**Floor-mounted six-axis robot arm for public workshops**

**Who needs it and why**
- Rail and bus depots and technical colleges, which buy through a joint tender.
- They load machine tools, pack and deburr, and lack staff for heavy repetitive lifting.

**What it must do**
- Carry 20 kg, with the load's centre up to 80 mm ahead of the tool face and 50 mm off its axis.
- Reach 1739 mm from the base's axis to the wrist centre, and 1200 mm to the rear without turning the base.
- Serve stations anywhere in a full circle, ±180°.
- Turn at 180°/s or more on the three main axes and 300°/s on the wrist axes.
- Repeat within ±0.1 mm.
- Work two shifts a day, moving most of the time.
- Hold its pose when power fails, and know its position after a month switched off.
- Stop safely at the ends of the three main axes after a control fault at full speed.

**What it must fit**
- Floor: four M16 anchors on a 286 mm square. The base and its sockets, without the cable plugs, stay within a 500 mm square.
- Tool: ISO 9409-1-50-4-M6.
- Supply: 220 V three-phase drives in a separate cabinet.
- Tool services at the elbow or beyond: air in a 6 mm tube, and 24 V at 1 A with signals.
- Dust and coolant splash: IP54.
- Mass: 270 kg at most, for the depots' cranes.

**Buying and upkeep**
- 300 a year.
- Factory cost aim: EUR 14,000 without the cabinet.
- Motors in common frame sizes, so that spares can be tendered.
- The depots' own fitters change the harness and wear parts with the arm on its anchors.

**The maker**
- A foundry and machine shop.
- It cannot grind gear teeth.
- Only one machine table takes work a metre long, and that machine allows only light cuts.

# The design

**What gravity asks of each joint**

Two shifts of constant movement mean that rated torque, not peak, must hold the load. The load's centre lies up to √(185² + 50²) = 192 mm from the wrist centre. Stretched level, it is 770 + 819 + 192 = 1781 mm from the shoulder axis, so 20 kg asks 349 N m there. The links add some 650 N m, an estimate from their masses, which makes about 1000. The elbow needs about 336 N m, of which the load gives 198. At axis 5 the lever is 192 mm: 38 N m, or 39 with the wrist's own weight. Axis 4 sees much the same with the wrist bent, and axis 6 sees 20 × 9.81 × 0.05 = 10 N m.

**No balancer and no parallel rod**

A balancer would relieve the shoulder, but it would stand behind the arm, which must lean back to reach the rear. A 121:1 cycloidal reducer rated at 1225 N m carries the 1000 without one.

The elbow's motor and reducer could sit at the shoulder and drive through a rod. That moves 12.6 kg off the elbow and saves 12.6 × 9.81 × 0.77 = 95 N m. The rod would pass a dead centre in any elbow travel over 180°, and I want 270°. The motor therefore rides on the elbow.

**Leads through the turning base**

A motor on axis 1 would fill the middle, where the leads must pass. I stand it 115 mm to one side, with a 26-tooth pinion on an 89-tooth gear, module 2. The gear turns the input of a hollow 36.75:1 reducer, 125.8:1 in all. A fixed tube of 48 mm bore carries the harness up.

The shop can't grind teeth, so the gears run as hobbed and hardened. They sit on the fast side of the reducer, where their play matters least: 0.16 mm at radius 89, divided by 36.75, is 0.085 mm at full reach. Buying ground gears would work against the cost aim.

**Torque and speed in hand**

Each rating is the lower of the reducer's own and motor × ratio × efficiency, taken as 0.8 for cycloidal and 0.7 for strain-wave units.

- Axis 1 gives 980 N m, with no gravity to hold.
- Axis 2 gives 1225 against 1000. Its motor yields 12.7 × 121 × 0.8 = 1229, so motor and reducer are matched.
- Axis 3 gives 412 against 336.
- Axis 4 gives 99, axis 5 gives 44 and axis 6 gives 33, against 39, 39 and 10.

At 230°/s motor 1 turns at 4820 rpm of its 5000. The carrier screws hold by friction (12.9, friction 0.15): 9 M12 at radius 61 hold 9 × 70 kN × 0.15 × 0.061 = 5.8 kN m against a peak of 2.45. The shoulder's 18 M10 hold 8.3 against 3.06, and the elbow's eight hold 2.4 against 1.03.

**Iron up to the elbow, aluminium beyond**

The mass limit leaves room for iron, which is stiff and cheap to cast. The base is cast iron; the turret and lower arm are ductile iron. The lower arm is a hollow box with walls of about 8 mm, thickened to 20 mm on the inner side at the shoulder, where slewing bends it. I estimate 53 MPa and 2.2 mm of swing at the tool under axis 1's peak torque, still to be tested. Aluminium would save mass, but the same shape would bend about 2.4 times as much.

Beyond the elbow, mass costs torque. The shoulder's spare 225 N m equals only 14 kg at the wrist centre. The elbow housing, neck, fork and wrist body are therefore A356, as cast, with hard washers under the neck, fork and wrist screws.

**A wrist between two cheeks**

The wrist motors could sit behind the elbow and drive through concentric shafts. Those would take up the hollow of axis 4 and need more gears. I lay two 400 W servos across the fork instead, 165 and 240 mm behind axis 5, each with a 1:1 toothed belt. They cost the shoulder about 45 N m, and only their two 7 mm leads pass axis 4.

Their stock shafts, 30 mm long, end 87 mm from the fork's middle, 11 mm past the inside of a flat side cover. Shafts cut short to order would fit under it, but such spares can't be tendered. Each cover therefore has a dome that stands 16 mm out, and a turned cap over the shaft's end holds the motor's pulley. The belts stay close to the cheeks.

One belt drives axis 5's flat strain-wave reducer. The other drives a shaft on axis 5, mitre gears and axis 6's reducer. Axis 4's crossed-roller bearing is rated for 580 N m of tilt and sees about 240 at rest.

**Stops for a full circle**

A fixed stop and a dog both take up angle, so they can't allow ±180°. The turret's steel dog instead pushes an aluminium slider along a pocket in the base and stops at 183° either way. At peak torque it bears 2450 / 0.1105 = 22 kN. Axis 2 has urethane buffers 3° past its range, and axis 3 has nylon ones 1.5° past. The slider and the nylon buffers are meant to be crushed in a crash and renewed.

**How the pieces are made**

At 300 a year, patterns and cores for sand casting pay and metal dies don't. Each casting has machining stock at its joints. Both hubs of the lower arm face the same way, so the long table can mill them in one light-cut set-up. Shafts, tubes and caps are turned, and ground only where bearings, seals or press fits sit. Plates, lids and gaskets are laser-cut. The side covers are milled from 25 mm plate, for their domes.

Motors, reducers, bearings, belts, mitre gears and seals are bought. The reducers' flanges, lengths and input shafts are ordered to suit.

**Harness and sealing**

The leads are gripped behind the base socket, climb the tube into a hood, where those of motors 1 and 2 branch off, and run on in a 36 mm conduit through the hollow lower arm to the elbow. Axis 1 twists them 180° over at least 0.45 m, or 400° a metre; the cable is specified for 450. At the base the leads end in clip-in modules, and the glands are split, so a finished harness passes the M32 holes. The gear rooms have lip seals, and the covers sit on 1 mm gaskets drawn down to 0.8.

Three lithium cells on a hatch in the connector plate keep the encoders counting. The plate stands upright at the base's rear, so the socket ends 210 mm from axis 1.

**Assembly and service**

The base takes its tube and slider, then the turret with reducer 1. The carrier is bolted from below and the bottom plate shut while everything is on the bench. Reducer 2, motors 2 and 1, lower arm, elbow, neck, fork and wrist follow. The harness is pulled in link by link, before the covers close. The belts are tensioned by slots in the motor plates.

**Check against the brief**

- Load of 20 kg: met for holding, on rated torque at every axis. Axis 5 is closest, 39 of 44 N m, and the links' share is an estimate.
- Two shifts of movement: to be tested, as acceleration adds to these torques. The mean torques of a working cycle, and from them the life of reducers and castings, have to be worked out first.
- Reach: met, 150 + 770 + 819 = 1739 mm forward and 1439 to the rear.
- Full circle: met, ±180°.
- Speeds: met by motor speed and ratio, 205 to 230°/s on the main axes and 360°/s or more on the wrist; with the full load, to be tested.
- Repeatability, IP54 and position after a month off: to be tested.
- Holding pose: every servo has a brake; to be tested. The brakes' torques aren't given yet, and must be specified to bear at least the test torques below.
- Crash stops: to be tested, once sums show that the lugs at the shoulder and the elbow's rib bear the crash. Axes 4 to 6 have software limits only.
- Floor, tool and supply interfaces: met, with four 18 mm holes on a 286 mm square, four M6 on a 50 mm circle round a 31.5 mm bore, and 220 V servos. The base and its sockets stay within 210 mm of the axis each way, against 250.
- Tool services: met at the elbow's cover, with 6 mm air, 24 V at 1.5 A against 1, and five signals each way.
- Mass: met on the links' estimates, which add up to 243 kg against 270; the first arm has to be weighed. The specification is 230 kg, which is too low and must be corrected.
- Common motors: met, in 60, 80, 100 and 130 frames with stock shafts. The reducers are tied to ordered flanges.
- Service on the anchors: met for harness, belts and buffers. Missed for the axis 1 slider and seals, which can be reached only with the turret off the base. The base needs a covered opening at the slider's pocket, and its cover and the wall left there have to be checked for a crash at full speed: an estimated 1.2 kJ, spent over some 25 mm of slider, makes 48 kN. Whether the seals may wait for an overhaul with the turret off is a question for the buyer.
- Cost: not costed. Prices for castings and bought parts have to be set against the EUR 14,000 before release. Sand castings, unground teeth and belt drives serve it.

Two more points stay open. Unground gears at 13 m/s may be loud: their noise has to be measured, and the buyer asked what the workshops allow. Motors 1 to 4 face greased rooms and depend on their shaft seals. Grease past a worn seal could reach the brake and let the arm sink on someone. At every start the cabinet must therefore drive each motor that holds weight against its closed brake, until the brake bears 1.2 times the most that load and links together can ask of it: 1000 / 121 × 1.2 = 9.9 N m at motor 2, 3.2 at motor 3, 0.6 at motors 4 and 5, and 0.24 at motor 6. If one slips, the cabinet must park the arm.

Still to be done, and not in the model that follows:
- Slider opening: holds up release.
- Axis 1 seals: the buyer's answer holds up release.
- Brake test in the cabinet: holds up release.
- Brake torques, the specified mass, prices, and the sums for the working cycle and the crash stops: hold up release.

design.py (build123d, millimetres) builds the pieces and their assembly, and ends with product, the parts list, where each made piece names the folder of its shop programs. Its other words: bodies: what moves as one, the first standing still; joins: how the copies of a body hold; joints: a tree, each at 0 in the pose drawn; lifts_off: kept on by its weight, or free to be pulled out; couples: gears, screws, belts and cables; followers: pushed along until they touch; cables: drawn only; order: each copy with the way it comes from, and how far; show: about six seconds of the product at work; stands: false if it is held, hung or bolted down; mounted: what a wall, door or bench holds; pushed: stays until it is moved on; yearly: how many are made in a year; spec: the ratings, loads, sizes and flows of such a product; drives: what moves each axis; tools: tool points with their payload; unit: two parts of one bought reducer or screw. Part 1 of 4:

FILE: design.py
"""Six-axis industrial arm, 20 kg payload, 1739 mm reach. The forearm points to -x, the motors lie on the -y side."""

import math
from functools import cache
from itertools import zip_longest
from typing import NamedTuple

from build123d import *


# ---------------------------------------------------------------- standard sizes

FIT = 0.04  # play of a pilot, off the shaft
PRESS = 0.02  # oversize of a shaft that is pressed in
LEAD = 0.5  # lead-in chamfer
FLOAT = 0.5  # end play of a steady bearing's outer ring, whose shaft is located by its reducer
SLOT_TRAVEL = 1  # each way, of a dowel in its slot
STOCK = 3  # machining stock on castings
GASKET, SQUEEZED = 1, 0.8  # a flat gasket as it is cut, and the gap that it is drawn down to
PITCH = {3: 0.5, 4: 0.7, 5: 0.8, 6: 1, 8: 1.25, 10: 1.5, 12: 1.75}
CLEARANCE = {3: 3.4, 4: 4.5, 5: 5.5, 6: 6.6, 8: 9, 10: 11, 12: 13.5}
COUNTERBORE = {4: 8, 5: 10, 6: 11, 8: 15, 10: 18, 12: 20}
CAP_HEAD = {3: (5.5, 2.5), 4: (7, 3), 5: (8.5, 4), 6: (10, 5), 8: (13, 6), 10: (16, 8), 12: (18, 10)}  # ISO 4762: head, key
SUNK_HEAD = 2.24  # ISO 10642: head over thread diameter
WASHER = {4: (4.3, 9, 0.8), 6: (6.4, 12, 1.6), 8: (8.4, 16, 1.6)}  # ISO 7089: bore, outside, thickness
KEYS = {10: (3, 3, 1.8), 14: (5, 5, 3), 19: (6, 6, 3.5), 24: (8, 7, 4)}  # DIN 6885 by shaft: width, height, depth in the shaft
KEY_PLAY = 0.3  # over the key's back
SEAL_ENTRY, SEAL_CONE = {32: 29.2, 40: 36.8, 55: 51.3}, 4  # DIN 3760 by shaft: small end of the cone that opens a seal's lip; its length
DRILL_POINT = 140


class Holes(NamedTuple):
    """Holes that go into the plane, against its normal. kind: drill, tap, ream, counterbore or countersink."""

    kind: str
    plane: Plane
    points: tuple
    d: float
    depth: float
    through: bool = False
    pitch: float = 0

    @property
    def drilled(self):
        """Diameter and depth of the drill's work."""
        if self.kind == "tap":
            return round((self.d - self.pitch) * 10 + 0.01) / 10, self.depth + (0 if self.through else 2 * self.pitch)
        if self.kind == "ream":
            return self.d - 0.2, self.depth + (0 if self.through else 1)
        return self.d, self.depth


class Bolts(NamedTuple):
    """A set of screws. The plane lies under their heads; grip is what they clamp."""

    plane: Plane
    points: tuple
    d: float
    length: float
    grip: float
    norm: str = "ISO4762"

    @property
    def places(self):
        return [self.plane.location * Pos(*p) for p in self.points]

    @property
    def clear(self):
        return Holes("drill", self.plane, self.points, CLEARANCE[self.d], self.grip, True)

    @property
    def tapped(self):
        depth = math.ceil(self.length - self.grip + 1.5 * PITCH[self.d])
        return Holes("tap", self.plane.offset(-self.grip), self.points, self.d, depth, False, PITCH[self.d])

    def tapped_through(self, wall):
        return self.tapped._replace(depth=wall, through=True)

    def sunk(self, depth):
        return Holes("counterbore", self.plane.offset(depth), self.points, COUNTERBORE[self.d], depth)

    @property
    def countersunk(self):
        return Holes("countersink", self.plane, self.points, SUNK_HEAD * self.d, (SUNK_HEAD * self.d - CLEARANCE[self.d]) / 2)


class Slot(NamedTuple):
    """A blind, round-ended slot that goes into the plane and runs along its x."""

    plane: Plane
    length: float
    width: float
    depth: float


class Dowel(NamedTuple):
    """An ISO 2338 pin, half of it on each side of the plane."""

    plane: Plane
    point: tuple
    d: float
    length: float

    @property
    def place(self):
        return self.plane.location * Pos(*self.point, -self.length / 2)

    def hole(self, side):
        turned_to = Plane(self.plane.from_local_coords(self.point), self.plane.x_dir, self.plane.z_dir * -side)
        return Holes("ream", turned_to, ((0, 0),), self.d, self.length / 2 + 0.5)

    def slot(self, side):
        """It points at the pilot on the plane's origin: the pilot centres the piece, and the pin only clocks it."""
        hole = self.hole(side)
        return Slot(Plane(hole.plane.origin, hole.plane.origin - self.plane.origin, hole.plane.z_dir), self.d + 2 * SLOT_TRAVEL, self.d + FIT, hole.depth)


class Seat(NamedTuple):
    """A stepped bore in the plane. Each step: diameter, depth of its floor, and its lead-in if something fits it."""

    plane: Plane
    steps: tuple


class Flat(NamedTuple):
    """A milled face with round corners, centred on the plane."""

    plane: Plane
    width: float
    height: float
    radius: float = 11
    depth: float = 2 * STOCK


class Notch(NamedTuple):
    """A milled zero notch with its floor in the plane. At the axis's zero one key fits the notches of both links."""

    plane: Plane
    length: float
    depth: float
    width: float = 4


class Track(NamedTuple):
    """A round-ended groove in the plane, along an arc that runs so many degrees each way from the plane's x."""

    plane: Plane
    radius: float
    half: float
    width: float
    depth: float


class Servo(NamedTuple):
    """A servo with brake and absolute encoder: z = 0 on its flange, shaft to -z, plug to +x."""

    name: str
    frame: float
    notch: float
    plate: float  # across the flange
    flange: float
    pilot: tuple  # diameter, height
    screws: tuple  # thread, pitch circle
    shaft: tuple  # diameter, length, shoulder, end thread
    key: tuple  # length, middle
    ends: tuple  # of stator, brake and encoder
    drums: tuple  # diameters of brake and encoder, if they are round
    plug: tuple  # middle, length, width, height, socket diameter, socket end; without a socket, a lead comes out of it
    grams: tuple  # stator, rotor, brake, encoder


class Reducer(NamedTuple):
    """A bought reducer: z = 0 on the face of its case that is bolted down, output to +z."""

    name: str
    case: tuple  # diameter, from, to
    output: tuple  # diameter, from, to
    bore: tuple  # the output's inside: diameter, from, to
    bearing: tuple  # outside diameter, width, where each begins
    seal: float  # width, at the case's output end
    drive: tuple  # the input's outside: diameter, from, to
    hollow: tuple  # the input's inside: diameter, from, to
    grams: tuple  # case, output, input, one main bearing, seal


def face(axis, at, way=1, turn=0):
    """The plane across an axis at that station, looking along it or back, turned about it."""
    return Plane(axis.origin + axis.z_dir * at, axis.x_dir.rotate(Axis((0, 0, 0), axis.z_dir), turn), axis.z_dir * way)


def on(link, plane):
    """A plane that is given from a link's joint, as seen from the floor."""
    return Plane(link * plane.location)


def beside(plane, u, v=0):
    return Plane(plane.from_local_coords((u, v)), plane.x_dir, plane.z_dir)


def radial(axis, at, radius, angle):
    """The plane that looks outward from an axis, at that station, radius and angle; its own x runs along the axis."""
    across = face(axis, at, turn=angle)
    return Plane(across.from_local_coords((radius, 0)), across.z_dir, across.x_dir)


def polar(radius, angle):
    return radius * math.cos(math.radians(angle)), radius * math.sin(math.radians(angle))


def ring(count, circle, start=0):
    return tuple(polar(circle / 2, start + k * 360 / count) for k in range(count))


def grid(us, vs):
    return tuple((u, v) for u in us for v in vs)


CENTRE = ((0, 0),)


def plug_hole(plane, point, depth):
    """For a DIN 906 grease plug, M10 x 1."""
    return Holes("tap", plane, (point,), 10, depth, True, 1)


# ---------------------------------------------------------------- axes

SHOULDER_AHEAD, SHOULDER_HEIGHT = 150, 525
ARM_LENGTH, ELBOW_OFFSET, FOREARM_LENGTH, WRIST_LENGTH = 770, 150, 805, 105
BARREL_FRONT = 233  # ahead of axis 3

SHOULDER = Pos(-SHOULDER_AHEAD, 0, SHOULDER_HEIGHT)
ELBOW = SHOULDER * Pos(0, 0, ARM_LENGTH)
WRIST = ELBOW * Pos(-FOREARM_LENGTH, 0, ELBOW_OFFSET)
FLOOR = Pos(0, 0, 0)
ACROSS = Plane((0, 0, 0), (1, 0, 0), (0, 1, 0))  # along +y; its own y points down

AXIS_1 = Plane.XY
AXIS_2 = on(SHOULDER, ACROSS)
AXIS_3 = on(ELBOW, ACROSS)
AXIS_4 = on(ELBOW, Plane((-BARREL_FRONT, 0, ELBOW_OFFSET), (0, 1, 0), (-1, 0, 0)))
AXIS_5 = on(WRIST, ACROSS)
AXIS_5_NEAR = face(AXIS_5, 0, -1)
AXIS_6 = on(WRIST, face(Plane.XY, 0, -1))

# ---------------------------------------------------------------- bought drives

BIG_SERVO = Servo("AC servo motor 130 frame 220 V 4 kW 12.7 N m at 3000 rpm, 5000 rpm at most, with shaft seal, thermal protector, 24 V brake and absolute encoder", 128, 25, 128, 12, (110, 5), (8, 145), (24, 55, 10, 8), (36, 32), (166, 195, 238), (120, 80), (122, 64, 44, 98, 36, 122), (8000, 3100, 1600, 500))
MID_SERVO = Servo("AC servo motor 100 frame 220 V 1.5 kW 4.8 N m at 3000 rpm, 5000 rpm at most, with shaft seal, thermal protector, 24 V brake and absolute encoder", 98, 17, 104, 10, (95, 3), (8, 115), (19, 45, 10, 6), (28, 27), (148, 166, 194), (90, 78), (98, 50, 38, 82, 30, 102), (3700, 1400, 800, 400))
SMALL_SERVO = Servo("AC servo motor 80 frame 220 V 750 W 2.4 N m at 3000 rpm, 6000 rpm at most, with shaft seal, thermal protector, 24 V brake and absolute encoder", 80, 14, 80, 8, (70, 3), (5, 90), (19, 35, 8, 6), (22, 21), (96, 128, 153), (), (140, 22, 26, 56, 18, 74), (1700, 700, 600, 200))
WRIST_SERVO = Servo("AC servo motor 60 frame 220 V 400 W 1.27 N m at 3000 rpm, 6500 rpm at most, with flying lead, thermal protector, 24 V brake and absolute encoder", 60, 10, 60, 6.5, (50, 3), (4, 70), (14, 30, 4.5, 4), (20, 17), (64, 94, 116), (), (80, 22, 20, 44, 0, 0), (850, 330, 350, 120))

# The reducers' ratings and the diameters of their bodies follow catalogue units. Their lengths, flanges, screw rings and input shafts
# are ordered to suit, and are estimates
REDUCER_1 = Reducer("hollow cycloidal reducer size 100C, 36.75:1, 980 N m", ((199, -22, 0), (250, 0, 23), (199, 23, 36)), (160, -30, 42), ((71, -30, 32), (92, 32, 42)), (184, 14, (-22, 14)), 8, ((112, -40, -31), (71, -31, 5)), ((58, -40, 5),), (7200, 9700, 900, 800, 100))
REDUCER_2 = Reducer("cycloidal reducer size 125N, 121:1, 1225 N m", ((186, -26, 0), (221, 0, 22), (184, 22, 40)), (156, -22, 48), ((40, -22, 3), (18, 3, 48)), (176, 13, (-22, 19)), 8, ((40, -60, 2),), ((24, -60, -13), (9, -13, 2)), (4000, 8400, 430, 480, 110))
REDUCER_3 = Reducer("cycloidal reducer size 42N, 126:1, 412 N m", ((133, -23, 0), (159, 0, 20), (130, 20, 40)), (108, -19, 45), ((32, -19, 9), (14, 9, 45)), (123, 11, (-19, 22)), 7, ((32, -50, 8),), ((19, -50, -13), (6.6, -13, 8)), (2200, 3400, 250, 200, 50))
REDUCER_4 = Reducer("hollow strain wave reducer size 32, 50:1, 99 N m, with crossed roller bearing for 580 N m", ((120, -30, 0), (142, 0, 29)), (100, -26, 35), ((46, -26, 21), (34, 21, 35)), (122, 16, (5,)), 8, ((68, -43, -31), (46, -31, 20)), ((34, -43, 20),), (1550, 1950, 400, 450, 40))
REDUCER_5 = Reducer("flat strain wave reducer size 25, 80:1, 44 N m, with input shaft, greased for life", ((99, -4, 0), (85, 0, 21)), (64, 4, 27), ((20, 4, 13),), (79, 9, (8,)), 4, ((14, -14, -4.5), (20, -4.5, 12)), (), (480, 480, 50, 105, 10))
REDUCER_6 = Reducer("strain wave reducer size 20, 50:1, 33 N m, with input shaft, greased for life", ((56, -19, 0), (93, 0, 21)), (54, 2, 24), ((18, 2, 11),), (66, 10, (7,)), 4, ((10, -50, -37), (18, -37, 10)), (), (640, 300, 90, 85, 10))
RATIO = {1: 36.75, 2: 121, 3: 126, 4: 50, 5: 80, 6: 50}

# ---------------------------------------------------------------- base

BASE_TOP, BASE_RIM = 257, 6
BASE_DRUM = ((0, BASE_RIM), (148, BASE_RIM), (141, 226, 9), (127, 230, 3), (126.3, BASE_TOP + STOCK), (0, BASE_TOP + STOCK))
FOOT_FROM, FOOT_TO, FOOT_HEIGHT, FOOT_CORNER = 49, 167, 28, 22
FOOT_LEDGE = ((0, -STOCK), (250, -STOCK), (250, FOOT_HEIGHT), (159, FOOT_HEIGHT, 3), (158, 45, 6), (138, 60), (0, 60))
BOX_REAR, BOX_WIDTH, BOX_TOP, BOX_EDGE = 192, 192, 203, 12
BOX_LEDGE = (164, 12, 56)  # its end, how far it stands out, height
BOX_POCKET = (168, 72, 12, 12)  # its end, width, depth, rib between the two
BOX_OPENING, BOX_MIDDLE = (158, 150), 98
DECK_UNDERSIDE = 226
BASE_ROOM = ((0, -STOCK), (123, -STOCK), (123, 23, 3), (137.5, 25, 5), (131, DECK_UNDERSIDE - 24, 20), (98, DECK_UNDERSIDE, 12), (24, DECK_UNDERSIDE), (24, BASE_TOP + STOCK), (0, BASE_TOP + STOCK))
ANCHORS = Holes("drill", face(AXIS_1, FOOT_HEIGHT), grid((-143, 143), (-143, 143)), 18, FOOT_HEIGHT + STOCK, True)  # M16 anchors
FLOOR_DOWELS = Holes("ream", face(AXIS_1, 0, -1), grid((-153, 153), (-105,)), 12, 16)
BASE_SOLES = [Flat(beside(face(AXIS_1, 0, -1), u, v), 126, 126) for u, v in grid(*[((FOOT_FROM + FOOT_TO) / 2, -(FOOT_FROM + FOOT_TO) / 2)] * 2)]
BASE_REAR = Flat(Plane((BOX_REAR, 0, (BOX_TOP + BASE_RIM) / 2), (0, 1, 0), (1, 0, 0)), 206, 210)
ZERO_RADIUS_1, ZERO_POST = 159, (120, 173, 28, 256)  # the post under the turret's rear lug: from, to, width, top
ZERO_SEAT_1 = Holes("ream", face(AXIS_1, ZERO_POST[3]), ((ZERO_RADIUS_1, 0),), 8, 14)

# The plate that shuts the base from below
SHEET, BOTTOM_PLATE, BOTTOM_RECESS = 3, 280, 9
BOTTOM = face(AXIS_1, BOTTOM_RECESS - SQUEEZED, -1)
BOTTOM_SEAT = Seat(face(AXIS_1, 0, -1), ((BOTTOM_PLATE + 2, BOTTOM_RECESS),))
BOTTOM_SCREWS = Bolts(BOTTOM.offset(SHEET), ring(16, 264, 11.25), 5, 10, SHEET + SQUEEZED, "ISO7380")

# The connector plate and what it carries
PANEL_SIZE, PANEL_THICKNESS = (184, 180, 12), 5
PANEL = Plane((BOX_REAR + SQUEEZED, 0, BOX_MIDDLE + 1), (0, 1, 0), (1, 0, 0))
PANEL_FRONT = PANEL.offset(PANEL_THICKNESS)
PANEL_SCREWS = Bolts(PANEL_FRONT, grid((-86, 86), (-60, 0, 60)) + grid((-35, 35), (-83, 83)), 5, 12, PANEL_THICKNESS + SQUEEZED, "ISO7380")
SEALING_WASHER = (4.2, 8, 1)  # copper, on bare seats: it seals a screw that goes right through the plate, and earths what that screw holds
SOCKET_AT, SOCKET_FLANGE, SOCKET_CUTOUT, SOCKET_DEPTH = (-50, 0), (43, 140, 4), (35, 112), (30, 11)  # size 24 B bulkhead housing
SOCKET = beside(PANEL_FRONT.offset(SQUEEZED), *SOCKET_AT)
SOCKET_SCREWS = Bolts(SOCKET.offset(SOCKET_FLANGE[2] + SEALING_WASHER[2]), grid((-16, 16), (-65, 65)), 4, 10, SOCKET_FLANGE[2] + SEALING_WASHER[2] + SQUEEZED)
AIR_UNION = (14, 17, 11, 22)  # for 6 mm tube: thread, hexagon, length outside and inside
AIR_INLET = Holes("tap", PANEL_FRONT, ((27, -65),), AIR_UNION[0], PANEL_THICKNESS, True, 1)

# The harness is gripped behind the socket, on two spacers, so that neither twist nor pull reaches the contacts
GRIP_FRAME, GRIP_INSERT, GRIP_SQUEEZE = (30, 144, 16), (18, 112), 0.5  # the slit insert's holes are so much under their leads
SPACER, SPACER_STUD = (8, 60, 5), 4.5  # hexagon, length, thread
GRIP = face(beside(PANEL, *SOCKET_AT), -SPACER[1] - GRIP_FRAME[2])
GRIP_SCREWS = Bolts(face(GRIP, 0, -1), grid((0,), (-65, 65)), SPACER[2], 25, GRIP_FRAME[2])
SPACER_HOLES = Holes("tap", beside(PANEL_FRONT, *SOCKET_AT), GRIP_SCREWS.points, SPACER[2], PANEL_THICKNESS, True, PITCH[SPACER[2]])
SPACER_THREAD = Holes("tap", face(Plane.XY, SPACER[1]), CENTRE, SPACER[2], 12, False, PITCH[SPACER[2]])
LEADS = {"air": (6, -51), "motor 2": (11, -39), "motor 1": (11, -25), "motor 3": (9, -12), "motor 4": (8, 0), "motor 5": (7, 11), "motor 6": (7, 21), "tool": (6, 31), "earth": (4, 40)}  # diameter, place in the grip

# The hatch that brings the cells out with it
HATCH_AT, HATCH_SIZE, HATCH_OPENING = (27, 10), (104, 128, 6), (80, 104, 2)
HATCH = beside(PANEL_FRONT.offset(SQUEEZED), *HATCH_AT)
HATCH_SCREWS = Bolts(HATCH.offset(SHEET + SEALING_WASHER[2]), grid((-46, 46), (-58, 0, 58)) + grid((0,), (-58, 58)), 4, 10, SHEET + SEALING_WASHER[2] + SQUEEZED, "ISO7380")
BOARD_SIZE, BOARD_HOLES, STANDOFF = (76, 100, 1.6), grid((-33, 33), (-45, 45)), (4.2, 12)
BOARD_PLUG = (0, -38)
CELL_ROWS, CELL_PLUS, PEG = (31, 12, -7), -24, 2.64  # the holders of three AA cells
PEGS = tuple((CELL_PLUS + u, y + v) for y in CELL_ROWS for u, v in ((2.75, 6), (49.23, -6)))
BOARD = face(HATCH, SHEET - STANDOFF[1], -1)
BOARD_SCREWS = Bolts(BOARD.offset(BOARD_SIZE[2]), BOARD_HOLES, 3, 6, BOARD_SIZE[2])
STANDOFF_HOLES = Holes("ream", HATCH.offset(SHEET), BOARD_HOLES, STANDOFF[0], SHEET, True)
STANDOFF_THREAD = Holes("tap", face(Plane.XY, STANDOFF[1]), CENTRE, 3, 6.5, False, PITCH[3])

# Earth points: two under the base's deck, two on the turret inside the hood, one in the lower arm, one on the connector plate
EARTH_LUG, EARTH_WASHER, LUG_BARREL = (5.3, 10, 1), (5.3, 10, 0.6), (7, 15, 5)  # the barrel: from, to, diameter
EARTH_SEATS = Holes("counterbore", face(AXIS_1, DECK_UNDERSIDE - 1, -1), (polar(80, 60), polar(80, -60)), 32, 3)


def earth_screw(seat):
    grip = EARTH_WASHER[2] + EARTH_LUG[2]
    return Bolts(seat.offset(grip), CENTRE, 5, 8, grip)


BASE_EARTHS = [face(beside(EARTH_SEATS.plane, *p), -EARTH_SEATS.depth, turn=180) for p in EARTH_SEATS.points]
PANEL_EARTH = face(beside(PANEL, 2, -65), 0, -1)

# ---------------------------------------------------------------- axis 1

CASE_1 = face(AXIS_1, 295, -1)
CARRIER_1 = face(CASE_1, REDUCER_1.output[2], -1)
CARRIER_1_HEIGHT = round(CARRIER_1.origin.Z)
TEETH_1, MODULE_1 = (26, 89), 2
MOTOR_1_OFFSET, MOTOR_1_HEIGHT = sum(TEETH_1) * MODULE_1 / 2, 412
MOTOR_1 = beside(face(AXIS_1, MOTOR_1_HEIGHT), 0, -MOTOR_1_OFFSET)
ROTOR_1 = face(MOTOR_1, 0, turn=90 + 180 / TEETH_1[0])
GEAR_1 = face(CASE_1, REDUCER_1.drive[0][1], -1, 90)
GEAR_1_TEETH, GEAR_1_HUB = (-2, 14), 27
GEAR_1_SHAPE = ((29, 0, LEAD), (56 + FIT / 2, 0), (56 + FIT / 2, GEAR_1_TEETH[0], LEAD), (91, GEAR_1_TEETH[0], LEAD), (91, GEAR_1_TEETH[1], LEAD), (38, GEAR_1_TEETH[1]), (38, 17), (35 + PRESS / 4, 17), (35 + PRESS / 4, GEAR_1_HUB, LEAD), (29, GEAR_1_HUB, LEAD))
PINION_1_TEETH, PINION_1_WEB = (-80, -62), -68
PINION_1_SHAPE = ((12, -10, LEAD), (20, -10, LEAD), (20, PINION_1_TEETH[1]), (28, PINION_1_TEETH[1], LEAD), (28, PINION_1_TEETH[0], LEAD), (16, PINION_1_TEETH[0], LEAD), (16, PINION_1_WEB), (12, PINION_1_WEB))
WASHER_1 = (9, 28, 4)  # hardened, as it bridges the pinion's bore
PINION_1_SCREW = Bolts(face(ROTOR_1, PINION_1_WEB - WASHER_1[2], -1), CENTRE, 8, 30, 17)
BEARING_1, BEARING_1_AT = (70, 90, 10), GEAR_1.offset(17)  # 6814
HOOD_HEIGHT = 380
SEAL_1 = (55, 72, 8)
SEAL_1_AT = BEARING_1_AT.offset(BEARING_1[2] + 2)
TUBE_1_LENGTH = HOOD_HEIGHT - CARRIER_1_HEIGHT - 0.5
TUBE_1_BORE, TUBE_1_TAIL = 48, DECK_UNDERSIDE - CARRIER_1_HEIGHT
BUSH = (1.75, 10, 4)  # in each mouth of a cable tube: wall, shank, rounded head
TUBE_1_SHAPE = ((TUBE_1_BORE / 2, TUBE_1_TAIL, LEAD), (27.5 - FIT / 2, TUBE_1_TAIL, LEAD), (27.5 - FIT / 2, 0), (44, 0, LEAD), (44, 4, LEAD), (27.5, 4), (27.5, TUBE_1_LENGTH - SEAL_CONE), (SEAL_ENTRY[SEAL_1[0]] / 2, TUBE_1_LENGTH), (TUBE_1_BORE / 2, TUBE_1_LENGTH, LEAD))
TUBE_1_SCREWS = Bolts(CARRIER_1.offset(4), ring(4, 72, 45), 4, 12, 4)
CARRIER_1_SCREWS = Bolts(face(AXIS_1, DECK_UNDERSIDE + 2, -1), ring(9, 122), 12, 45, CARRIER_1_HEIGHT - DECK_UNDERSIDE - 2)
CARRIER_1_DOWEL = Dowel(CARRIER_1, polar(66, 180), 10, 24)
CASE_1_RING = ring(12, 233, 15)
CASE_1_SCREWS = Bolts(CASE_1.offset(23), CASE_1_RING[1:-1], 10, 40, 23)
GEAR_1_SCREWS = Bolts(GEAR_1.offset(7), ring(6, 96), 6, 14, 7)
BASE_SEAT = Seat(face(AXIS_1, BASE_TOP), ((260, 0), (REDUCER_1.output[0], BASE_TOP - CARRIER_1_HEIGHT, LEAD), (SEAL_1[0], BASE_TOP - DECK_UNDERSIDE, LEAD)))

# Grease goes in at the turret's deck, down through the reducer, and out through its carrier and the base's neck.
# The carrier's open spaces are drawn as one bore
DRAIN_1_AT, DRAIN_1_HEIGHT, DRAIN_1_MOUTH = (61, 100), 239, 127.5  # radius and angle of the carrier's outlet
DRAIN_1 = plug_hole(radial(AXIS_1, DRAIN_1_HEIGHT, DRAIN_1_MOUTH, DRAIN_1_AT[1]), (0, 0), 10)._replace(through=False)
DRAIN_1_ACROSS = Holes("drill", DRAIN_1.plane, CENTRE, 9, DRAIN_1_MOUTH - DRAIN_1_AT[0] - 1)
DRAIN_1_DOWN = Holes("drill", CARRIER_1, (polar(*DRAIN_1_AT),), 10, CARRIER_1_HEIGHT - DRAIN_1_HEIGHT + 5)
CARRIER_1_OUTLET = DRAIN_1_DOWN._replace(plane=face(CASE_1, REDUCER_1.output[1], -1), depth=REDUCER_1.output[2] - REDUCER_1.output[1], through=True)

# The stop of axis 1. A dog under the reducer's flange runs in a groove of the base, and pushes a slider to the end of a deeper pocket,
# which it reaches at 183 degrees either way. That holds the motor's peak, 22 kN; in a crash at full speed (1.2 kJ) the dog ploughs
# some 25 mm into the aluminium slider, which is then renewed
STOP_GROOVE = Track(face(AXIS_1, BASE_TOP), 110.5, 140, 19, 8)
STOP_POCKET = STOP_GROOVE._replace(plane=face(AXIS_1, BASE_TOP, turn=180), half=44, depth=20)
SLIDER_HALF, SLIDER_WIDTH = 15, 18
SLIDER = STOP_POCKET.plane.offset(-STOP_POCKET.depth)
SLIDER_TRAVEL = round(STOP_POCKET.half - SLIDER_HALF + math.degrees((STOP_POCKET.width - SLIDER_WIDTH) / 2 / STOP_POCKET.radius), 2)
DOG = CASE_1.offset(CASE_1_SCREWS.grip)
DOG_PLATE, DOG_FINGER, DOG_FLOOR = (114, 15, 27, 13), (15.5, 24, 9), 4  # radius, half angle, width, thickness; width, length, height; under the screws' heads
DOG_SCREWS = Bolts(DOG.offset(DOG_FLOOR), (CASE_1_RING[0], CASE_1_RING[-1]), 10, 45, CASE_1_SCREWS.grip + DOG_FLOOR)

# ---------------------------------------------------------------- turret

SKIRT_BOTTOM, SKIRT_TOP, TURRET_DECK = 260, 343, 376
TURRET_SKIRT = ((0, SKIRT_BOTTOM), (143.5, SKIRT_BOTTOM), (145.5, SKIRT_TOP, 10), (123, 362, 10), (0, 364))
TURRET_DOME = ((0, SKIRT_TOP), (114, SKIRT_TOP), (112, TURRET_DECK, 4), (0, TURRET_DECK))
MOTOR_PAD = (130, 22, 8)  # side, thickness, corner
PINION_BOSS = (120, 154, 322)  # width, radius from axis 1, lower end
SIDE_PAD = (100, 20, 152, 280, 80)  # length, height, face from axis 1, middle, hole pitch
REAR_LUG = ((128, -45), (178, 0, 13), (128, 45))
REAR_LUG_HEIGHT = 283
HOOD_PAD = (-47, 93, 92, 31)  # from, to, width, front corners
CUP_RIM, RING_END, MOTOR_2_FACE = -50, 92, -28
SHOULDER_RING = ((0, CUP_RIM - 20), (93, CUP_RIM - 20), (103, -4, 16), (117, 21, 12), (118, RING_END, 2), (0, RING_END))
GUSSET = ((-95, 0), (-78, -64), (-47, -133), (-20, -184), (14, -229))  # its front edge from axis 2
GUSSET_REAR, GUSSET_WIDTH, GUSSET_EDGE = 60, 98, 8
BLEND = 10  # where cast bodies meet
GUSSET_POCKET = (70, 22, 92, -138)  # from its rear: width, height, depth, middle
RING_LUG = (14, -25, 120)  # width, end, radius
STOP_ANGLE, STOP_RADIUS, STOP_BOSS, STOP_END = 15, 166, 52, 65  # the round boss on the lower arm
RING_EAR = (134, 61, 27, 123)  # radius of its tip, face, half angle, radius of its hole
# The boss meets a buffer end on, 3 degrees past each end of the range, and presses it against a cast lug. At full speed and reach
# (0.8 kJ) the buffer gives 24 mm under some 95 kN
BUFFER, BUFFER_MIDDLE = (40, 40, 10, 20), 75  # diameter, length, stud, its length
FRONT_LUG, REAR_POST = (-9, 30, -172, -105), (145, 187, -175, -59)  # x from, to, z from, to
BUFFER_2_SEATS = [on(SHOULDER, Plane((FRONT_LUG[0], BUFFER_MIDDLE, -149), (0, 1, 0), (-1, 0, 0))), on(SHOULDER, Plane((STOP_RADIUS, BUFFER_MIDDLE, REAR_POST[3]), (1, 0, 0), (0, 0, 1)))]
BUFFER_2_HOLES = [Holes("tap", seat, CENTRE, BUFFER[2], BUFFER[3] + 3, False, PITCH[BUFFER[2]]) for seat in BUFFER_2_SEATS]
BUTTRESS = ((40, 40), (40, -175), (160, -175), (160, REAR_POST[3]), (REAR_POST[0], REAR_POST[3]), (114, 12))
BUTTRESS_FROM, BUTTRESS_TO = 48, 62
TURRET_ROOM = ((0, SKIRT_BOTTOM), (128.5, SKIRT_BOTTOM), (128.5, 292), (96.5, 292), (96.5, 325), (133, 325, 4), (133, 338, 4), (116, 351, 4), (102, 353, 4), (101, 366, 6), (56, 366, 4), (55, 349), (42, 349), (42, 359), (33, 359), (33, 368), (29, 368), (29, HOOD_HEIGHT + STOCK), (0, HOOD_HEIGHT + STOCK))
PINION_ROOM = ((0, -84), (31, -84, 5), (31, -16), (48, -10), (48, STOCK), (0, STOCK))
SHOULDER_ROOM = ((0, CUP_RIM), (89.5, CUP_RIM), (89, MOTOR_2_FACE - STOCK), (50, MOTOR_2_FACE - STOCK), (50, -10), (90, -10, 6), (90, 45), (112.5, 45), (113, RING_END + STOCK), (0, RING_END + STOCK))
O_RING = (2, 1.6, 2.7)  # cord, depth and width of its recess round a motor's pilot

# ---------------------------------------------------------------- axis 2

MOTOR_2 = face(AXIS_2, MOTOR_2_FACE, -1, 90)
CASE_2_FACE = 42
CASE_2 = face(AXIS_2, CASE_2_FACE, 1, 90)
CARRIER_2 = CASE_2.offset(REDUCER_2.output[2])
HUB_2 = 28  # the arm's wall on the carrier
CASE_2_SCREWS = Bolts(CASE_2.offset(22), ring(16, 204, 11.25), 10, 40, 22)
CARRIER_2_SCREWS = Bolts(CARRIER_2.offset(HUB_2), ring(18, 128, 10), 10, 45, HUB_2)
CARRIER_2_DOWEL = Dowel(CARRIER_2, polar(36, 0), 10, 24)
INPUT_2_SCREW = Bolts(CASE_2.offset(REDUCER_2.drive[0][2]), CENTRE, 8, 30, 17)


def motor_screws(servo, plane, length):
    return Bolts(plane.offset(servo.flange), ring(4, servo.screws[1], 45), servo.screws[0], length, servo.flange)


def motor_seat(servo, plane, faced, depth):
    """The motor's face, the recess of its O-ring and its pilot bore."""
    return Seat(plane, ((faced, 0),) * bool(faced) + ((servo.pilot[0] + 2 * O_RING[2], O_RING[1]), (servo.pilot[0], depth, 0.3)))


MOTOR_1_SCREWS = motor_screws(BIG_SERVO, MOTOR_1, 25)
MOTOR_2_SCREWS = motor_screws(BIG_SERVO, MOTOR_2, 22)
MOTOR_1_FACE = Flat(MOTOR_1, 138, 138)
MOTOR_1_SEAT = motor_seat(BIG_SERVO, MOTOR_1, 0, 7)
MOTOR_2_SEAT = motor_seat(BIG_SERVO, MOTOR_2, 177, 7)
CASE_1_SEAT = Seat(CASE_1, ((255, 0), (REDUCER_1.case[0][0], 24, 1)))
BEARING_1_SEAT = Seat(face(BEARING_1_AT, 0, -1), ((114, 0), (BEARING_1[1], BEARING_1[2] + FLOAT, LEAD), (SEAL_1[1], BEARING_1[2] + 2 + SEAL_1[2], LEAD)))
CASE_2_SEAT = Seat(CASE_2, ((224, 0), (REDUCER_2.case[0][0], 28, 1)))
SIDE_PAD_HOLES = [Holes("tap", Plane((0, side * SIDE_PAD[2], SIDE_PAD[3]), (1, 0, 0), (0, side, 0)), grid((-SIDE_PAD[4] / 2, SIDE_PAD[4] / 2), (0,)), 8, 12, False, PITCH[8]) for side in (-1, 1)]
ZERO_HOLE_1 = Holes("ream", face(AXIS_1, SKIRT_BOTTOM, -1), ((ZERO_RADIUS_1, 0),), 8, REAR_LUG_HEIGHT - SKIRT_BOTTOM, True)
ZERO_HOLE_2 = Holes("ream", face(AXIS_2, RING_END), (polar(RING_EAR[3], -90 - STOP_ANGLE),), 6, RING_END - RING_EAR[1], True)
GREASE_1 = plug_hole(face(AXIS_1, TURRET_DECK), (55, 66), 10)
GREASE_2, GREASE_BOSS = plug_hole(radial(AXIS_2, 0, 112, -25), (0, 0), 24), (22, 14)  # on a boss at the ring's rear: diameter, height

# The cable hood on the turret. Its lid comes off to lay the harness in
HOOD = face(AXIS_1, HOOD_HEIGHT)
HOOD_BOX, HOOD_FLANGE, HOOD_WALL = (-34, 90, 66, 104), (-44, 90.5, 90, 8), 5  # from, to, width, height
HOOD_SCREWS = Bolts(HOOD.offset(HOOD_FLANGE[3]), grid((-15, 75), (-39, 39)), 5, 16, HOOD_FLANGE[3] + SQUEEZED)
HOOD_SEAT = Flat(beside(HOOD.offset(-SQUEEZED), HOOD_PAD[0] - 1 + 90), 180, HOOD_PAD[2] + 2, HOOD_PAD[3] + 0.5)
HOOD_LID_SIZE, HOOD_OPENING, HOOD_RIM, LID_THICKNESS = (120, 62, 8), (98, 40, 6), 12, 6
HOOD_TOP = beside(HOOD.offset(HOOD_BOX[3]), (HOOD_BOX[0] + HOOD_BOX[1]) / 2)
HOOD_LID = HOOD_TOP.offset(SQUEEZED)
HOOD_LID_SCREWS = Bolts(HOOD_LID.offset(LID_THICKNESS), grid((-54.5, 0, 54.5), (-25.5, 25.5)), 4, 14, LID_THICKNESS + SQUEEZED)
TURRET_EARTHS = [beside(HOOD.offset(-SQUEEZED), 68, y) for y in (12, -12)]
CONDUIT, CONDUIT_HEIGHT = 36, 456
# All glands are split, and close round their leads after the plugs have passed the M32 holes
CONDUIT_GLAND, CABLE_GLAND = (32, 26, 42, 32, CONDUIT + 0.5), (32, 26, 36, 18, 11.5)  # thread, bore, hexagon, height, mouth
GLAND_PITCH, GLAND_THREAD = 1.5, 6
HOOD_CONDUIT = Plane((86, 0, CONDUIT_HEIGHT), (0, 1, 0), (1, 0, 0))
HOOD_GLANDS = [beside(HOOD_LID_SCREWS.plane, -20), Plane((-32, -6, 416), (0, 1, 0), (-1, 0, 0))]

# ---------------------------------------------------------------- lower arm, from axis 2

ARM_HUB, ARM_HEAD, ARM_WALL, ARM_EDGE, ARM_PARTING, ARM_DRAFT = 122, 94, 8, 14, 160, 1.2
ARM_FRONT = ((-129, 80), (-133, 160), (-128, 225), (-119, 290), (-108, 350), (-96, 415), (-87, 480), (-82, 540), (-81, 605), (-84, 670), (-90, 730))  # x, z
ARM_REAR = ((110, 55), (89, 115), (77, 180), (75, 250), (78, 315), (83, 380), (90, 450), (97, 515), (102, 580), (104, 645), (100, 715))
ARM_INNER = ((99, -140), (99, -40), (99, 40), (102, 120), (115, 200), (129, 270), (138, 340), (143, 420), (145, 520), (145, 620), (145, 750), (145, 880))  # y, z
ARM_INNER_WALLS = (20, 20, 20, 19, 15, 10)  # thicker toward the shoulder, at the first of those stations
ARM_OUTER = ((178, -140), (188, -65), (203, -5), (227, 60), (252, 125), (268, 190), (274, 260), (275, 350), (273, 450), (266, 520), (256, 590), (245, 660), (238, 730), (232, 880))
CORE_HOLES, CORE_HOLE = ((13, 580), (-1, 401), (-25, 222)), 42
ARM_OPENINGS = ((((0, 0), 76), ((-14, 135), 48)), (((0, ARM_LENGTH), 60), ((6, 656), 43)))  # each between two circles
STOP_BLOCK = (105, 130, 33, 124)  # inner and outer radius, half angle, face
CLAMP, CLAMP_POSTS, CLAMP_PITCH = (70, 20, 44), 20, 52  # length, width, height
# The clamps lean, so that the conduit leaves both openings clear of their edges
CLAMPS = [on(SHOULDER, Plane((x, y, z), (1, 0, 0), (0, *polar(1, lean)))) for x, y, z, lean in ((-10, 204, 125, 10), (6, 202, 672, -20))]
CLAMP_SCREWS = [Bolts(c.offset(CLAMP[2]), grid((-CLAMP_PITCH / 2, CLAMP_PITCH / 2), (0,)), 6, 55, CLAMP[2]) for c in CLAMPS]
ARM_EARTH = on(SHOULDER, Plane((6, 134, 158), (0, 0, -1), (0, 1, 0)))  # on a post
ARM_EARTH_SEAT = Holes("counterbore", ARM_EARTH.offset(STOCK), CENTRE, CLAMP_POSTS + 4, STOCK)
EARTHS = [*BASE_EARTHS, *TURRET_EARTHS, ARM_EARTH, PANEL_EARTH]
EARTH_SCREWS = [earth_screw(seat) for seat in EARTHS]
ZERO_BOSS = (16, 95)  # behind the turret's ear: diameter, face
ZERO_SEAT_2 = Holes("ream", beside(face(AXIS_2, ZERO_BOSS[1]), *ZERO_HOLE_2.points[0]).reverse(), CENTRE, ZERO_HOLE_2.d, 12)
# A pin that lies in the groove of the stop block slides into a hole in the elbow's disc
ZERO_NOTCH_3 = Notch(on(ELBOW, Plane((0, STOP_BLOCK[3] + 5, -sum(STOP_BLOCK[:2]) / 2), (0, 0, 1), (0, -1, 0))), 34, 5)

# ---------------------------------------------------------------- axis 3

MOTOR_3 = face(AXIS_3, 35, -1)
CASE_3 = face(AXIS_3, 95)
CARRIER_3 = CASE_3.offset(REDUCER_3.output[2])
HUB_3, HUB_PILOT = 20, 3
HUB_BOSSES = ((CARRIER_2, 178, 9, 18), (CARRIER_3, 128, 5, 10))  # the face on the carrier, diameter, where it meets the wall, how far its foot flares
MOTOR_3_SCREWS = motor_screws(MID_SERVO, MOTOR_3, 25)
CASE_3_SCREWS = Bolts(CASE_3.offset(20), ring(12, 146, 15), 6, 35, 20)
CARRIER_3_SCREWS = Bolts(CARRIER_3.offset(HUB_3), ring(8, 82, 22.5), 10, 35, HUB_3)
CARRIER_3_DOWEL = Dowel(CARRIER_3, polar(27, 0), 8, 20)
INPUT_3_SCREW = Bolts(CASE_3.offset(REDUCER_3.drive[0][2]), CENTRE, 6, 35, 23)
HUB_SEATS = [Seat(face(plane, -HUB_PILOT, -1), ((d + 6, 0), (r.output[0], HUB_PILOT, LEAD))) for (plane, d, *_), r in zip(HUB_BOSSES, (REDUCER_2, REDUCER_3))]
HUB_RECESS = (30, 7)  # round the grease outlet: diameter, depth
HUB_OUTLETS = [plug_hole(s.plane.offset(2), (0, 0), s.grip + 2 - HUB_RECESS[1]) for s in (CARRIER_2_SCREWS, CARRIER_3_SCREWS)]
# A cast rib on the elbow meets either end of the stop block with a buffer, 1.5 degrees past the ends of the range.
# These buffers are nylon: a crash crushes one, and it is then renewed
STOP_RIB, STOP_RIB_FOOT = (117, 148, 20), 118  # radius of the buffers, its end, width; the face that it stands on
STOP_CHEEKS = (48, 4, 5)  # they brace the rib inside and outside the block's path: width, gap to the block, corners
RIB = face(AXIS_3, 131, turn=-145)
ELBOW_BUFFER = (20, 10, 6, 9)  # diameter, length, stud, its length
BUFFER_3_SEATS = [Plane(RIB.from_local_coords((STOP_RIB[0], side * STOP_RIB[2] / 2)), RIB.x_dir, RIB.y_dir * side) for side in (-1, 1)]
BUFFER_3_HOLE = Holes("tap", BUFFER_3_SEATS[1], CENTRE, ELBOW_BUFFER[2], STOP_RIB[2], True, PITCH[ELBOW_BUFFER[2]])

# ---------------------------------------------------------------- elbow housing, from axis 3

DISC_RADIUS, DISC_END, MOTOR_4_FACE = 93, 141, -80
ELBOW_DISC = ((0, 35 - STOCK), (66, 35 - STOCK), (67, 43, 3), (DISC_RADIUS, 48, 6), (DISC_RADIUS, DISC_END, 2), (0, DISC_END))
GEAR_WALL = MOTOR_4_FACE + BARREL_FRONT  # from the barrel's front
ELBOW_BARREL = ((-STOCK, 85, 85, 85), (8, 85, 85, 85), (95, 88, 88.5, 44), (GEAR_WALL - 4, 88, 88.5, 44))  # behind its front: half width, half height, corner
BULGE, BULGE_SLOPE = (62, 75, 46, 138), 34  # its centre beside axis 4, radius, where its slope reaches the side, and that side
GEAR_FLANGE = (60, 87, 25)  # centre beside axis 4, radius, thickness
APRON_SIDE, APRON_WALL = -57, 11  # the curved wall round motor 3: free edge, thickness
APRON_LIP = ((-44, APRON_SIDE), (50, 50))  # its lower edge runs back to the disc: x, y
APRON_FRONT = ((-119, 45), (-150, 80))
APRON_WEB = 80
CHAMBER = (-28, 78, 95, 224)  # the cable chamber behind the barrel: y from, to, z from, to
CHAMBER_WALL, CHAMBER_RIM = 7, 13
SADDLE, SADDLE_FACE, SADDLE_FLARE = ((-35, 70), (-35, 112), (0, 112), (0, 97, 16), (34, 86), (27, 70)), 46, 16  # it seats the chamber on the disc, and blends its rear wall and floor in
ROOF = (-57, 12, 236, 50)  # edge, thickness, height, where it begins to fall
TOP_BOSSES, TOP_BOSS, TOP_HEIGHT = grid((-120, -40), (-28, 36)), 24, 242
GEAR_ROOM = (58, 137, 78, 62)  # from and to behind the barrel's front, radius round the gear, round the pinion
DISC_ROOM = ((0, 35 - STOCK), (44, 35 - STOCK), (44, 62), (63.5, 64, 3), (63.5, 98), (82, 98), (83, DISC_END), (0, DISC_END))
BARREL_ROOM = ((0, STOCK), (71, STOCK), (71, -22), (57, -22), (57, -GEAR_ROOM[0] - 5), (0, -GEAR_ROOM[0] - 5))

# ---------------------------------------------------------------- axis 4

TEETH_4, MODULE_4 = (40, 64), 1.5
MOTOR_4 = beside(face(AXIS_4, -GEAR_WALL, -1), -sum(TEETH_4) * MODULE_4 / 2)
ROTOR_4 = face(MOTOR_4, 0, turn=180 / TEETH_4[0])
CASE_4 = face(AXIS_4, -25)
OUTPUT_4 = CASE_4.offset(REDUCER_4.output[2])
GEAR_4 = face(CASE_4, REDUCER_4.drive[0][1], -1)
GEAR_4_TEETH, GEAR_4_HUB = (30, 45), 55
GEAR_4_SHAPE = ((17, 0, LEAD), (34 + FIT / 2, 0), (34 + FIT / 2, -2, LEAD), (37, -2, LEAD), (37, GEAR_4_TEETH[0]), (49.5, GEAR_4_TEETH[0], LEAD), (49.5, GEAR_4_TEETH[1], LEAD), (22, GEAR_4_TEETH[1]), (22, 48), (20 + PRESS / 4, 48), (20 + PRESS / 4, GEAR_4_HUB, LEAD), (17, GEAR_4_HUB, LEAD))
PINION_4_TEETH, PINION_4_WEB = (-56, -39), -46
PINION_4_SHAPE = ((9.5, -8, LEAD), (17, -8, LEAD), (17, PINION_4_TEETH[1]), (31.5, PINION_4_TEETH[1], LEAD), (31.5, PINION_4_TEETH[0], LEAD), (13.5, PINION_4_TEETH[0], LEAD), (13.5, PINION_4_WEB), (9.5, PINION_4_WEB))
WASHER_4 = (6.6, 22, 3)  # hardened, as it bridges the pinion's bore
PINION_4_SCREW = Bolts(face(ROTOR_4, PINION_4_WEB - WASHER_4[2], -1), CENTRE, 6, 25, 14)
BEARING_4, BEARING_4_AT = (40, 52, 7), GEAR_4.offset(48)  # 6808
SEAL_4, SEAL_4_AT = (32, 47, 7), GEAR_4.offset(GEAR_4_HUB + 2)
MOTOR_4_SCREWS = motor_screws(SMALL_SERVO, MOTOR_4, 16)
CASE_4_SCREWS = Bolts(CASE_4.offset(29), ring(12, 132, 15), 5, 40, 29)
GEAR_4_SCREWS = Bolts(GEAR_4.offset(40), ring(6, 58), 4, 50, 40)
NECK_WEB = 14
NECK_SCREWS = Bolts(OUTPUT_4.offset(NECK_WEB + WASHER[6][2]), ring(8, 60, 22.5), 6, 25, NECK_WEB + WASHER[6][2])
NECK_DOWEL = Dowel(OUTPUT_4, polar(30, 0), 5, 16)
TUBE_4_LENGTH, TUBE_4_BORE = 180, 27

TUBE_4 = face(OUTPUT_4, NECK_WEB, -1)
TUBE_4_SEAT = 31
TUBE_4_PRESSED = TUBE_4_SEAT + 3 * PRESS
TUBE_4_SHAPE = ((TUBE_4_BORE / 2, 0, LEAD), (TUBE_4_PRESSED / 2, 0, 0.3), (TUBE_4_PRESSED / 2, NECK_WEB), (16.5, NECK_WEB), (16.5, 139), (16, 140), (16, TUBE_4_LENGTH - SEAL_CONE), (SEAL_ENTRY[SEAL_4[0]] / 2, TUBE_4_LENGTH), (TUBE_4_BORE / 2, TUBE_4_LENGTH, LEAD))
MOTOR_3_SEAT = motor_seat(MID_SERVO, MOTOR_3, 138, 30)
CASE_3_SEAT = Seat(CASE_3, ((163, 0), (REDUCER_3.case[0][0], 25, 1)))
CASE_4_SEAT = Seat(AXIS_4, ((176, 0), (148, 25), (REDUCER_4.case[0][0], 58, 1)))
BEARING_4_SEAT = Seat(face(BEARING_4_AT, 0, -1), ((72, 0), (BEARING_4[1], BEARING_4[2] + FLOAT, LEAD), (SEAL_4[1], BEARING_4[2] + 2 + SEAL_4[2])))
MOTOR_4_FLAT = Flat(MOTOR_4, 88, 88)
MOTOR_4_SEAT = motor_seat(SMALL_SERVO, MOTOR_4, 0, 20)
TOP_HOLES = Holes("tap", on(ELBOW, face(Plane.XY, TOP_HEIGHT)), TOP_BOSSES, 8, 10, False, PITCH[8])
GREASE_3 = plug_hole(radial(AXIS_3, 68, DISC_RADIUS + 0.5, 0), (0, 0), 34)
GREASE_4 = plug_hole(MOTOR_4.offset(2), (0, 54), 20)
DRAIN_4 = plug_hole(radial(AXIS_4, -68, 87.5, 0), (0, 0), 12)  # across the gear room from the inlet, at the reducer's mouth
ZERO_HOLE_3 = Holes("ream", radial(AXIS_3, STOP_BLOCK[3] + ZERO_NOTCH_3.depth - ZERO_NOTCH_3.width / 2, DISC_RADIUS + 0.5, 90), CENTRE, ZERO_NOTCH_3.width, 12, True)
ZERO_NOTCHES_4 = [Notch(beside(face(AXIS_4, -6), -85), 12, 6 + STOCK), Notch(beside(face(AXIS_4, 8, -1), -80.5), 16, 6)]  # in barrel and collar

# The chamber's cover and glands
LID_SIZE = (76, 126, 8)
LID = on(ELBOW, Plane((MOTOR_4_FACE / 2 + 1, CHAMBER[1] + SQUEEZED, (CHAMBER[2] + CHAMBER[3]) / 2), (1, 0, 0), (0, 1, 0)))
LID_FACE = Flat(LID.offset(-SQUEEZED), 86, 130, depth=12)
LID_SCREWS = Bolts(LID.offset(LID_THICKNESS), grid((-32, 32), (-56, 0, 56)), 4, 14, LID_THICKNESS + SQUEEZED)
LID_CONDUIT = LID.offset(LID_THICKNESS)
CONDUIT_BEND, CONDUIT_SPOUT = 36, 22  # the elbow fitting turns the conduit aside, so that it passes under the lower arm
AIR_OUTLET = Holes("tap", LID_CONDUIT, ((-16, -42),), AIR_UNION[0], LID_THICKNESS, True, 1)
TOOL_SOCKET = (16, 19, 15, 13, 6)  # an M12 socket to IEC 61076-2-101: panel thread, hexagon, body, length outside and inside
TOOL_OUTLET = Holes("tap", LID_CONDUIT, ((16, -42),), TOOL_SOCKET[0], LID_THICKNESS, True, GLAND_PITCH)
ELBOW_GLANDS = [on(ELBOW, Plane((-1, y, 135), (0, 1, 0), (1, 0, 0))) for y in (0, 44)]

# ---------------------------------------------------------------- forearm

NECK_END, NECK_PILOT, NECK_HUB = 173, 76, 7  # from the barrel's front
NECK_SKIN = ((0, NECK_HUB - STOCK), (57, NECK_HUB - STOCK), (59, 35, 5), (76, 35, 5), (77.5, 2), (83.5, 2), (84.5, 44, 2), (61.5, 44, 6), (59.5, NECK_END + STOCK), (0, NECK_END + STOCK))
NECK_ROOM = ((0, NECK_HUB - STOCK), (13, NECK_HUB - STOCK), (13, 27), (42, 27, 3), (49, 36, 6), (53, 56, 10), (52, 138, 10), (35, 152, 4), (35, NECK_END + STOCK), (0, NECK_END + STOCK))
NECK_REAR = Seat(face(AXIS_4, NECK_HUB, -1), ((120, 0), (REDUCER_4.output[0], 3, LEAD), (TUBE_4_SEAT, NECK_WEB + 3 * STOCK, LEAD)))
NECK_FRONT = Seat(face(AXIS_4, NECK_END), ((126, 0), (NECK_PILOT, NECK_END - 10 - NECK_WEB, LEAD)))
FORK_REAR = FOREARM_LENGTH - BARREL_FRONT - NECK_END  # from the wrist centre, as all sizes of the fork
FORK_NOSE, FORK_HEIGHT, FORK_SIDE, FORK_RIM, FORK_WALL = 60, 71, 70, 10, 7
FORK_CORNERS = ((70, FORK_HEIGHT, 300), (330, FORK_HEIGHT, 130), (376, 55, 20))  # x, z, radius
FORK_TAIL = 378
FORK_STUB = ((335, 68, 64), (376, 68, 61), (FORK_REAR + 2, 59.5, 59.5))  # x, half width, half height
CHEEK_INNER, CHEEK_OUTER, SLOT_END = 49, 57, 115
CHEEK_WALL = CHEEK_OUTER - CHEEK_INNER
FORK_WINDOW, PLUG_NOTCH = (129, 356, 72), (22, 100)  # from, to, height; width and height for the motors' lead outlets
FORK_FLANGE, FORK_SPIGOT, FORK_BORE = 14, 4, 62
FORK_PILOT = NECK_PILOT - 0.1  # milled, so with more play than a turned one
FORK_FACE = face(AXIS_4, NECK_END, -1)
ENTRY_PLATE, WRIST_CABLE, WRIST_CABLES_AT = (70, 4, 12), LEADS["motor 5"][0], (5, -5)  # grips the wrist motors' cables: flange, wall, shank
FORK_SCREWS = Bolts(face(AXIS_4, NECK_END + FORK_FLANGE + WASHER[8][2]), ring(4, 90, 45), 8, 30, FORK_FLANGE + WASHER[8][2])
DRIVER_HOLE, PLUG_SIZE = 16, (20, 1.5, 7, 11)  # in the front wall, in line with those screws; its plug's head, shank and hollow
DRIVER_HOLES = Holes("drill", face(FORK_FACE, SLOT_END - FORK_REAR, -1), FORK_SCREWS.points, DRIVER_HOLE, FORK_WALL + STOCK, True)
PLUGS = [beside(DRIVER_HOLES.plane.offset(-1), *p) for p in DRIVER_HOLES.points]
FORK_DOWEL = Dowel(face(AXIS_4, NECK_END), polar(48, 0), 5, 16)
CHEEKS = [face(side, CHEEK_OUTER) for side in (AXIS_5_NEAR, AXIS_5)]
CHEEK_SEATS = [Seat(c, ((REDUCER_5.case[1][0], CHEEK_WALL + 1, LEAD),)) for c in CHEEKS]
RIMS = [face(side, FORK_SIDE) for side in (AXIS_5_NEAR, AXIS_5)]
COVERS = [rim.offset(SQUEEZED) for rim in RIMS]
COVER_THICKNESS, COVER_SKIN, COVER_EDGE, COVER_SCREW_EDGE = 8, 2.5, 2, 5.5
COVER_DOME = (20, 24)  # over the ends of the motors' shafts: radius, height
COVER_POINTS = (polar(FORK_NOSE - COVER_SCREW_EDGE, 130), polar(FORK_NOSE - COVER_SCREW_EDGE, -130)) + grid((95, 195, 295), (FORK_HEIGHT - COVER_SCREW_EDGE, COVER_SCREW_EDGE - FORK_HEIGHT)) + grid((371,), (-30, 30))
COVER_SCREWS = [Bolts(c.offset(COVER_THICKNESS), COVER_POINTS, 3, 14, COVER_THICKNESS + SQUEEZED, "ISO10642") for c in COVERS]
FORK_TOP_HOLES, FORK_TOP_BOSS = Holes("tap", on(WRIST, face(Plane.XY, FORK_HEIGHT)), grid((150, 210), (-30, 30)), 6, 10, False, PITCH[6]), (16, 17)  # for the clips of a tool's hoses; the boss under each
# Each wrist motor's lead is plugged together in the side window, and the connector then pushed into a hole in the cheek
WRIST_CONNECTOR, CONNECTOR_FOOT = (15, 56, 16), (5, 6)  # diameter, length, axis over the cheek; diameter, length
CONNECTOR_SEATS = [on(WRIST, Plane((310, side * CHEEK_INNER, 43), (1, 0, 0), (0, -side, 0))) for side in (1, -1)]
CONNECTOR_HOLES = [Holes("drill", face(seat, -CHEEK_WALL, -1), CENTRE, CONNECTOR_FOOT[0], CHEEK_WALL, True) for seat in CONNECTOR_SEATS]

# ---------------------------------------------------------------- wrist drives

BELT_PITCH, BELT_WIDTH, BELT_BACK, BELT_LENGTHS, PULLEY_TEETH = 5, 9, 1.8, (450, 600), 24  # HTD 5M
PULLEY_RADIUS = round(PULLEY_TEETH * BELT_PITCH / math.pi / 2 - 0.57, 2)
PULLEY_GROOVE = (3.2, 2.2)  # width, depth
PULLEY_SEAT, PULLEY_WIDTH, PULLEY_RIM = WRIST_SERVO.shaft[2], 12, 22  # from the cheek's face
DRIVEN_SHAFT, DRIVEN_KEY = 14, (8, 9)  # the end of a driven pulley's shaft, from the cheek's face; its key's length and middle
PULLEY_SHAPE = ((7, 0, 0.3), (9.5, 0), (9.5, 0.8), (PULLEY_RIM, 0.8), (PULLEY_RIM, 2), (PULLEY_RADIUS, 2), (PULLEY_RADIUS, PULLEY_WIDTH), (7, PULLEY_WIDTH, 0.3))
KEEPER_SHAPE = ((2.25, -2), (7 - FIT, -2, 0.3), (7 - FIT, 0), (PULLEY_RIM, 0), (PULLEY_RIM, 1.2), (2.25, 1.2))
# A motor's stock shaft runs on through its pulley. A cap over the shaft's end holds the pulley, and is the belt's outer flange
PULLEY_CAP_HEIGHT = 17.2
PULLEY_CAP_SHAPE = ((10, 0), (PULLEY_RIM, 0), (PULLEY_RIM, 1.2), (12.5, 1.2), (12.5, PULLEY_CAP_HEIGHT, LEAD), (2.25, PULLEY_CAP_HEIGHT), (2.25, PULLEY_CAP_HEIGHT - 3.2), (7 + FIT / 2, PULLEY_CAP_HEIGHT - 3.2), (7 + FIT / 2, 11), (10, 11))
BELT_CENTRES = [(length - PULLEY_TEETH * BELT_PITCH) / 2 for length in BELT_LENGTHS]
WRIST_MOTORS = [face(beside(c, x), 0, -1, turn) for c, x, turn in zip(CHEEKS, BELT_CENTRES, (90, -90))]
MOTOR_PLATES = [beside(c, x) for c, x in zip(CHEEKS, BELT_CENTRES)]
PLATE_SIZE, PLATE_SLOT = (68, 106, 5, 6), 6  # width, height, thickness, corner; travel in the slots
PLATE_WASHER = WASHER[4]
PLATE_SCREWS = [Bolts(p.offset(PLATE_SIZE[2] + PLATE_WASHER[2]), grid((-22, 22), (-45, 45)), 4, 12, PLATE_SIZE[2] + PLATE_WASHER[2]) for p in MOTOR_PLATES]
WRIST_MOTOR_SCREWS = [motor_screws(WRIST_SERVO, m, 12) for m in WRIST_MOTORS]
PULLEYS = [face(WRIST_MOTORS[0], -PULLEY_SEAT, -1), CHEEKS[0].offset(PULLEY_SEAT), face(WRIST_MOTORS[1], -PULLEY_SEAT, -1), CHEEKS[1].offset(PULLEY_SEAT)]
KEEPER_SCREWS = [Bolts(p.offset(PULLEY_WIDTH + top), CENTRE, 4, 12, PULLEY_WIDTH + top + PULLEY_SEAT - end, "ISO10642") for p, (top, end) in zip(PULLEYS, 2 * ((PULLEY_CAP_HEIGHT, WRIST_SERVO.shaft[1]), (1.2, DRIVEN_SHAFT)))]
CASE_5 = face(CHEEKS[0], 0, -1)
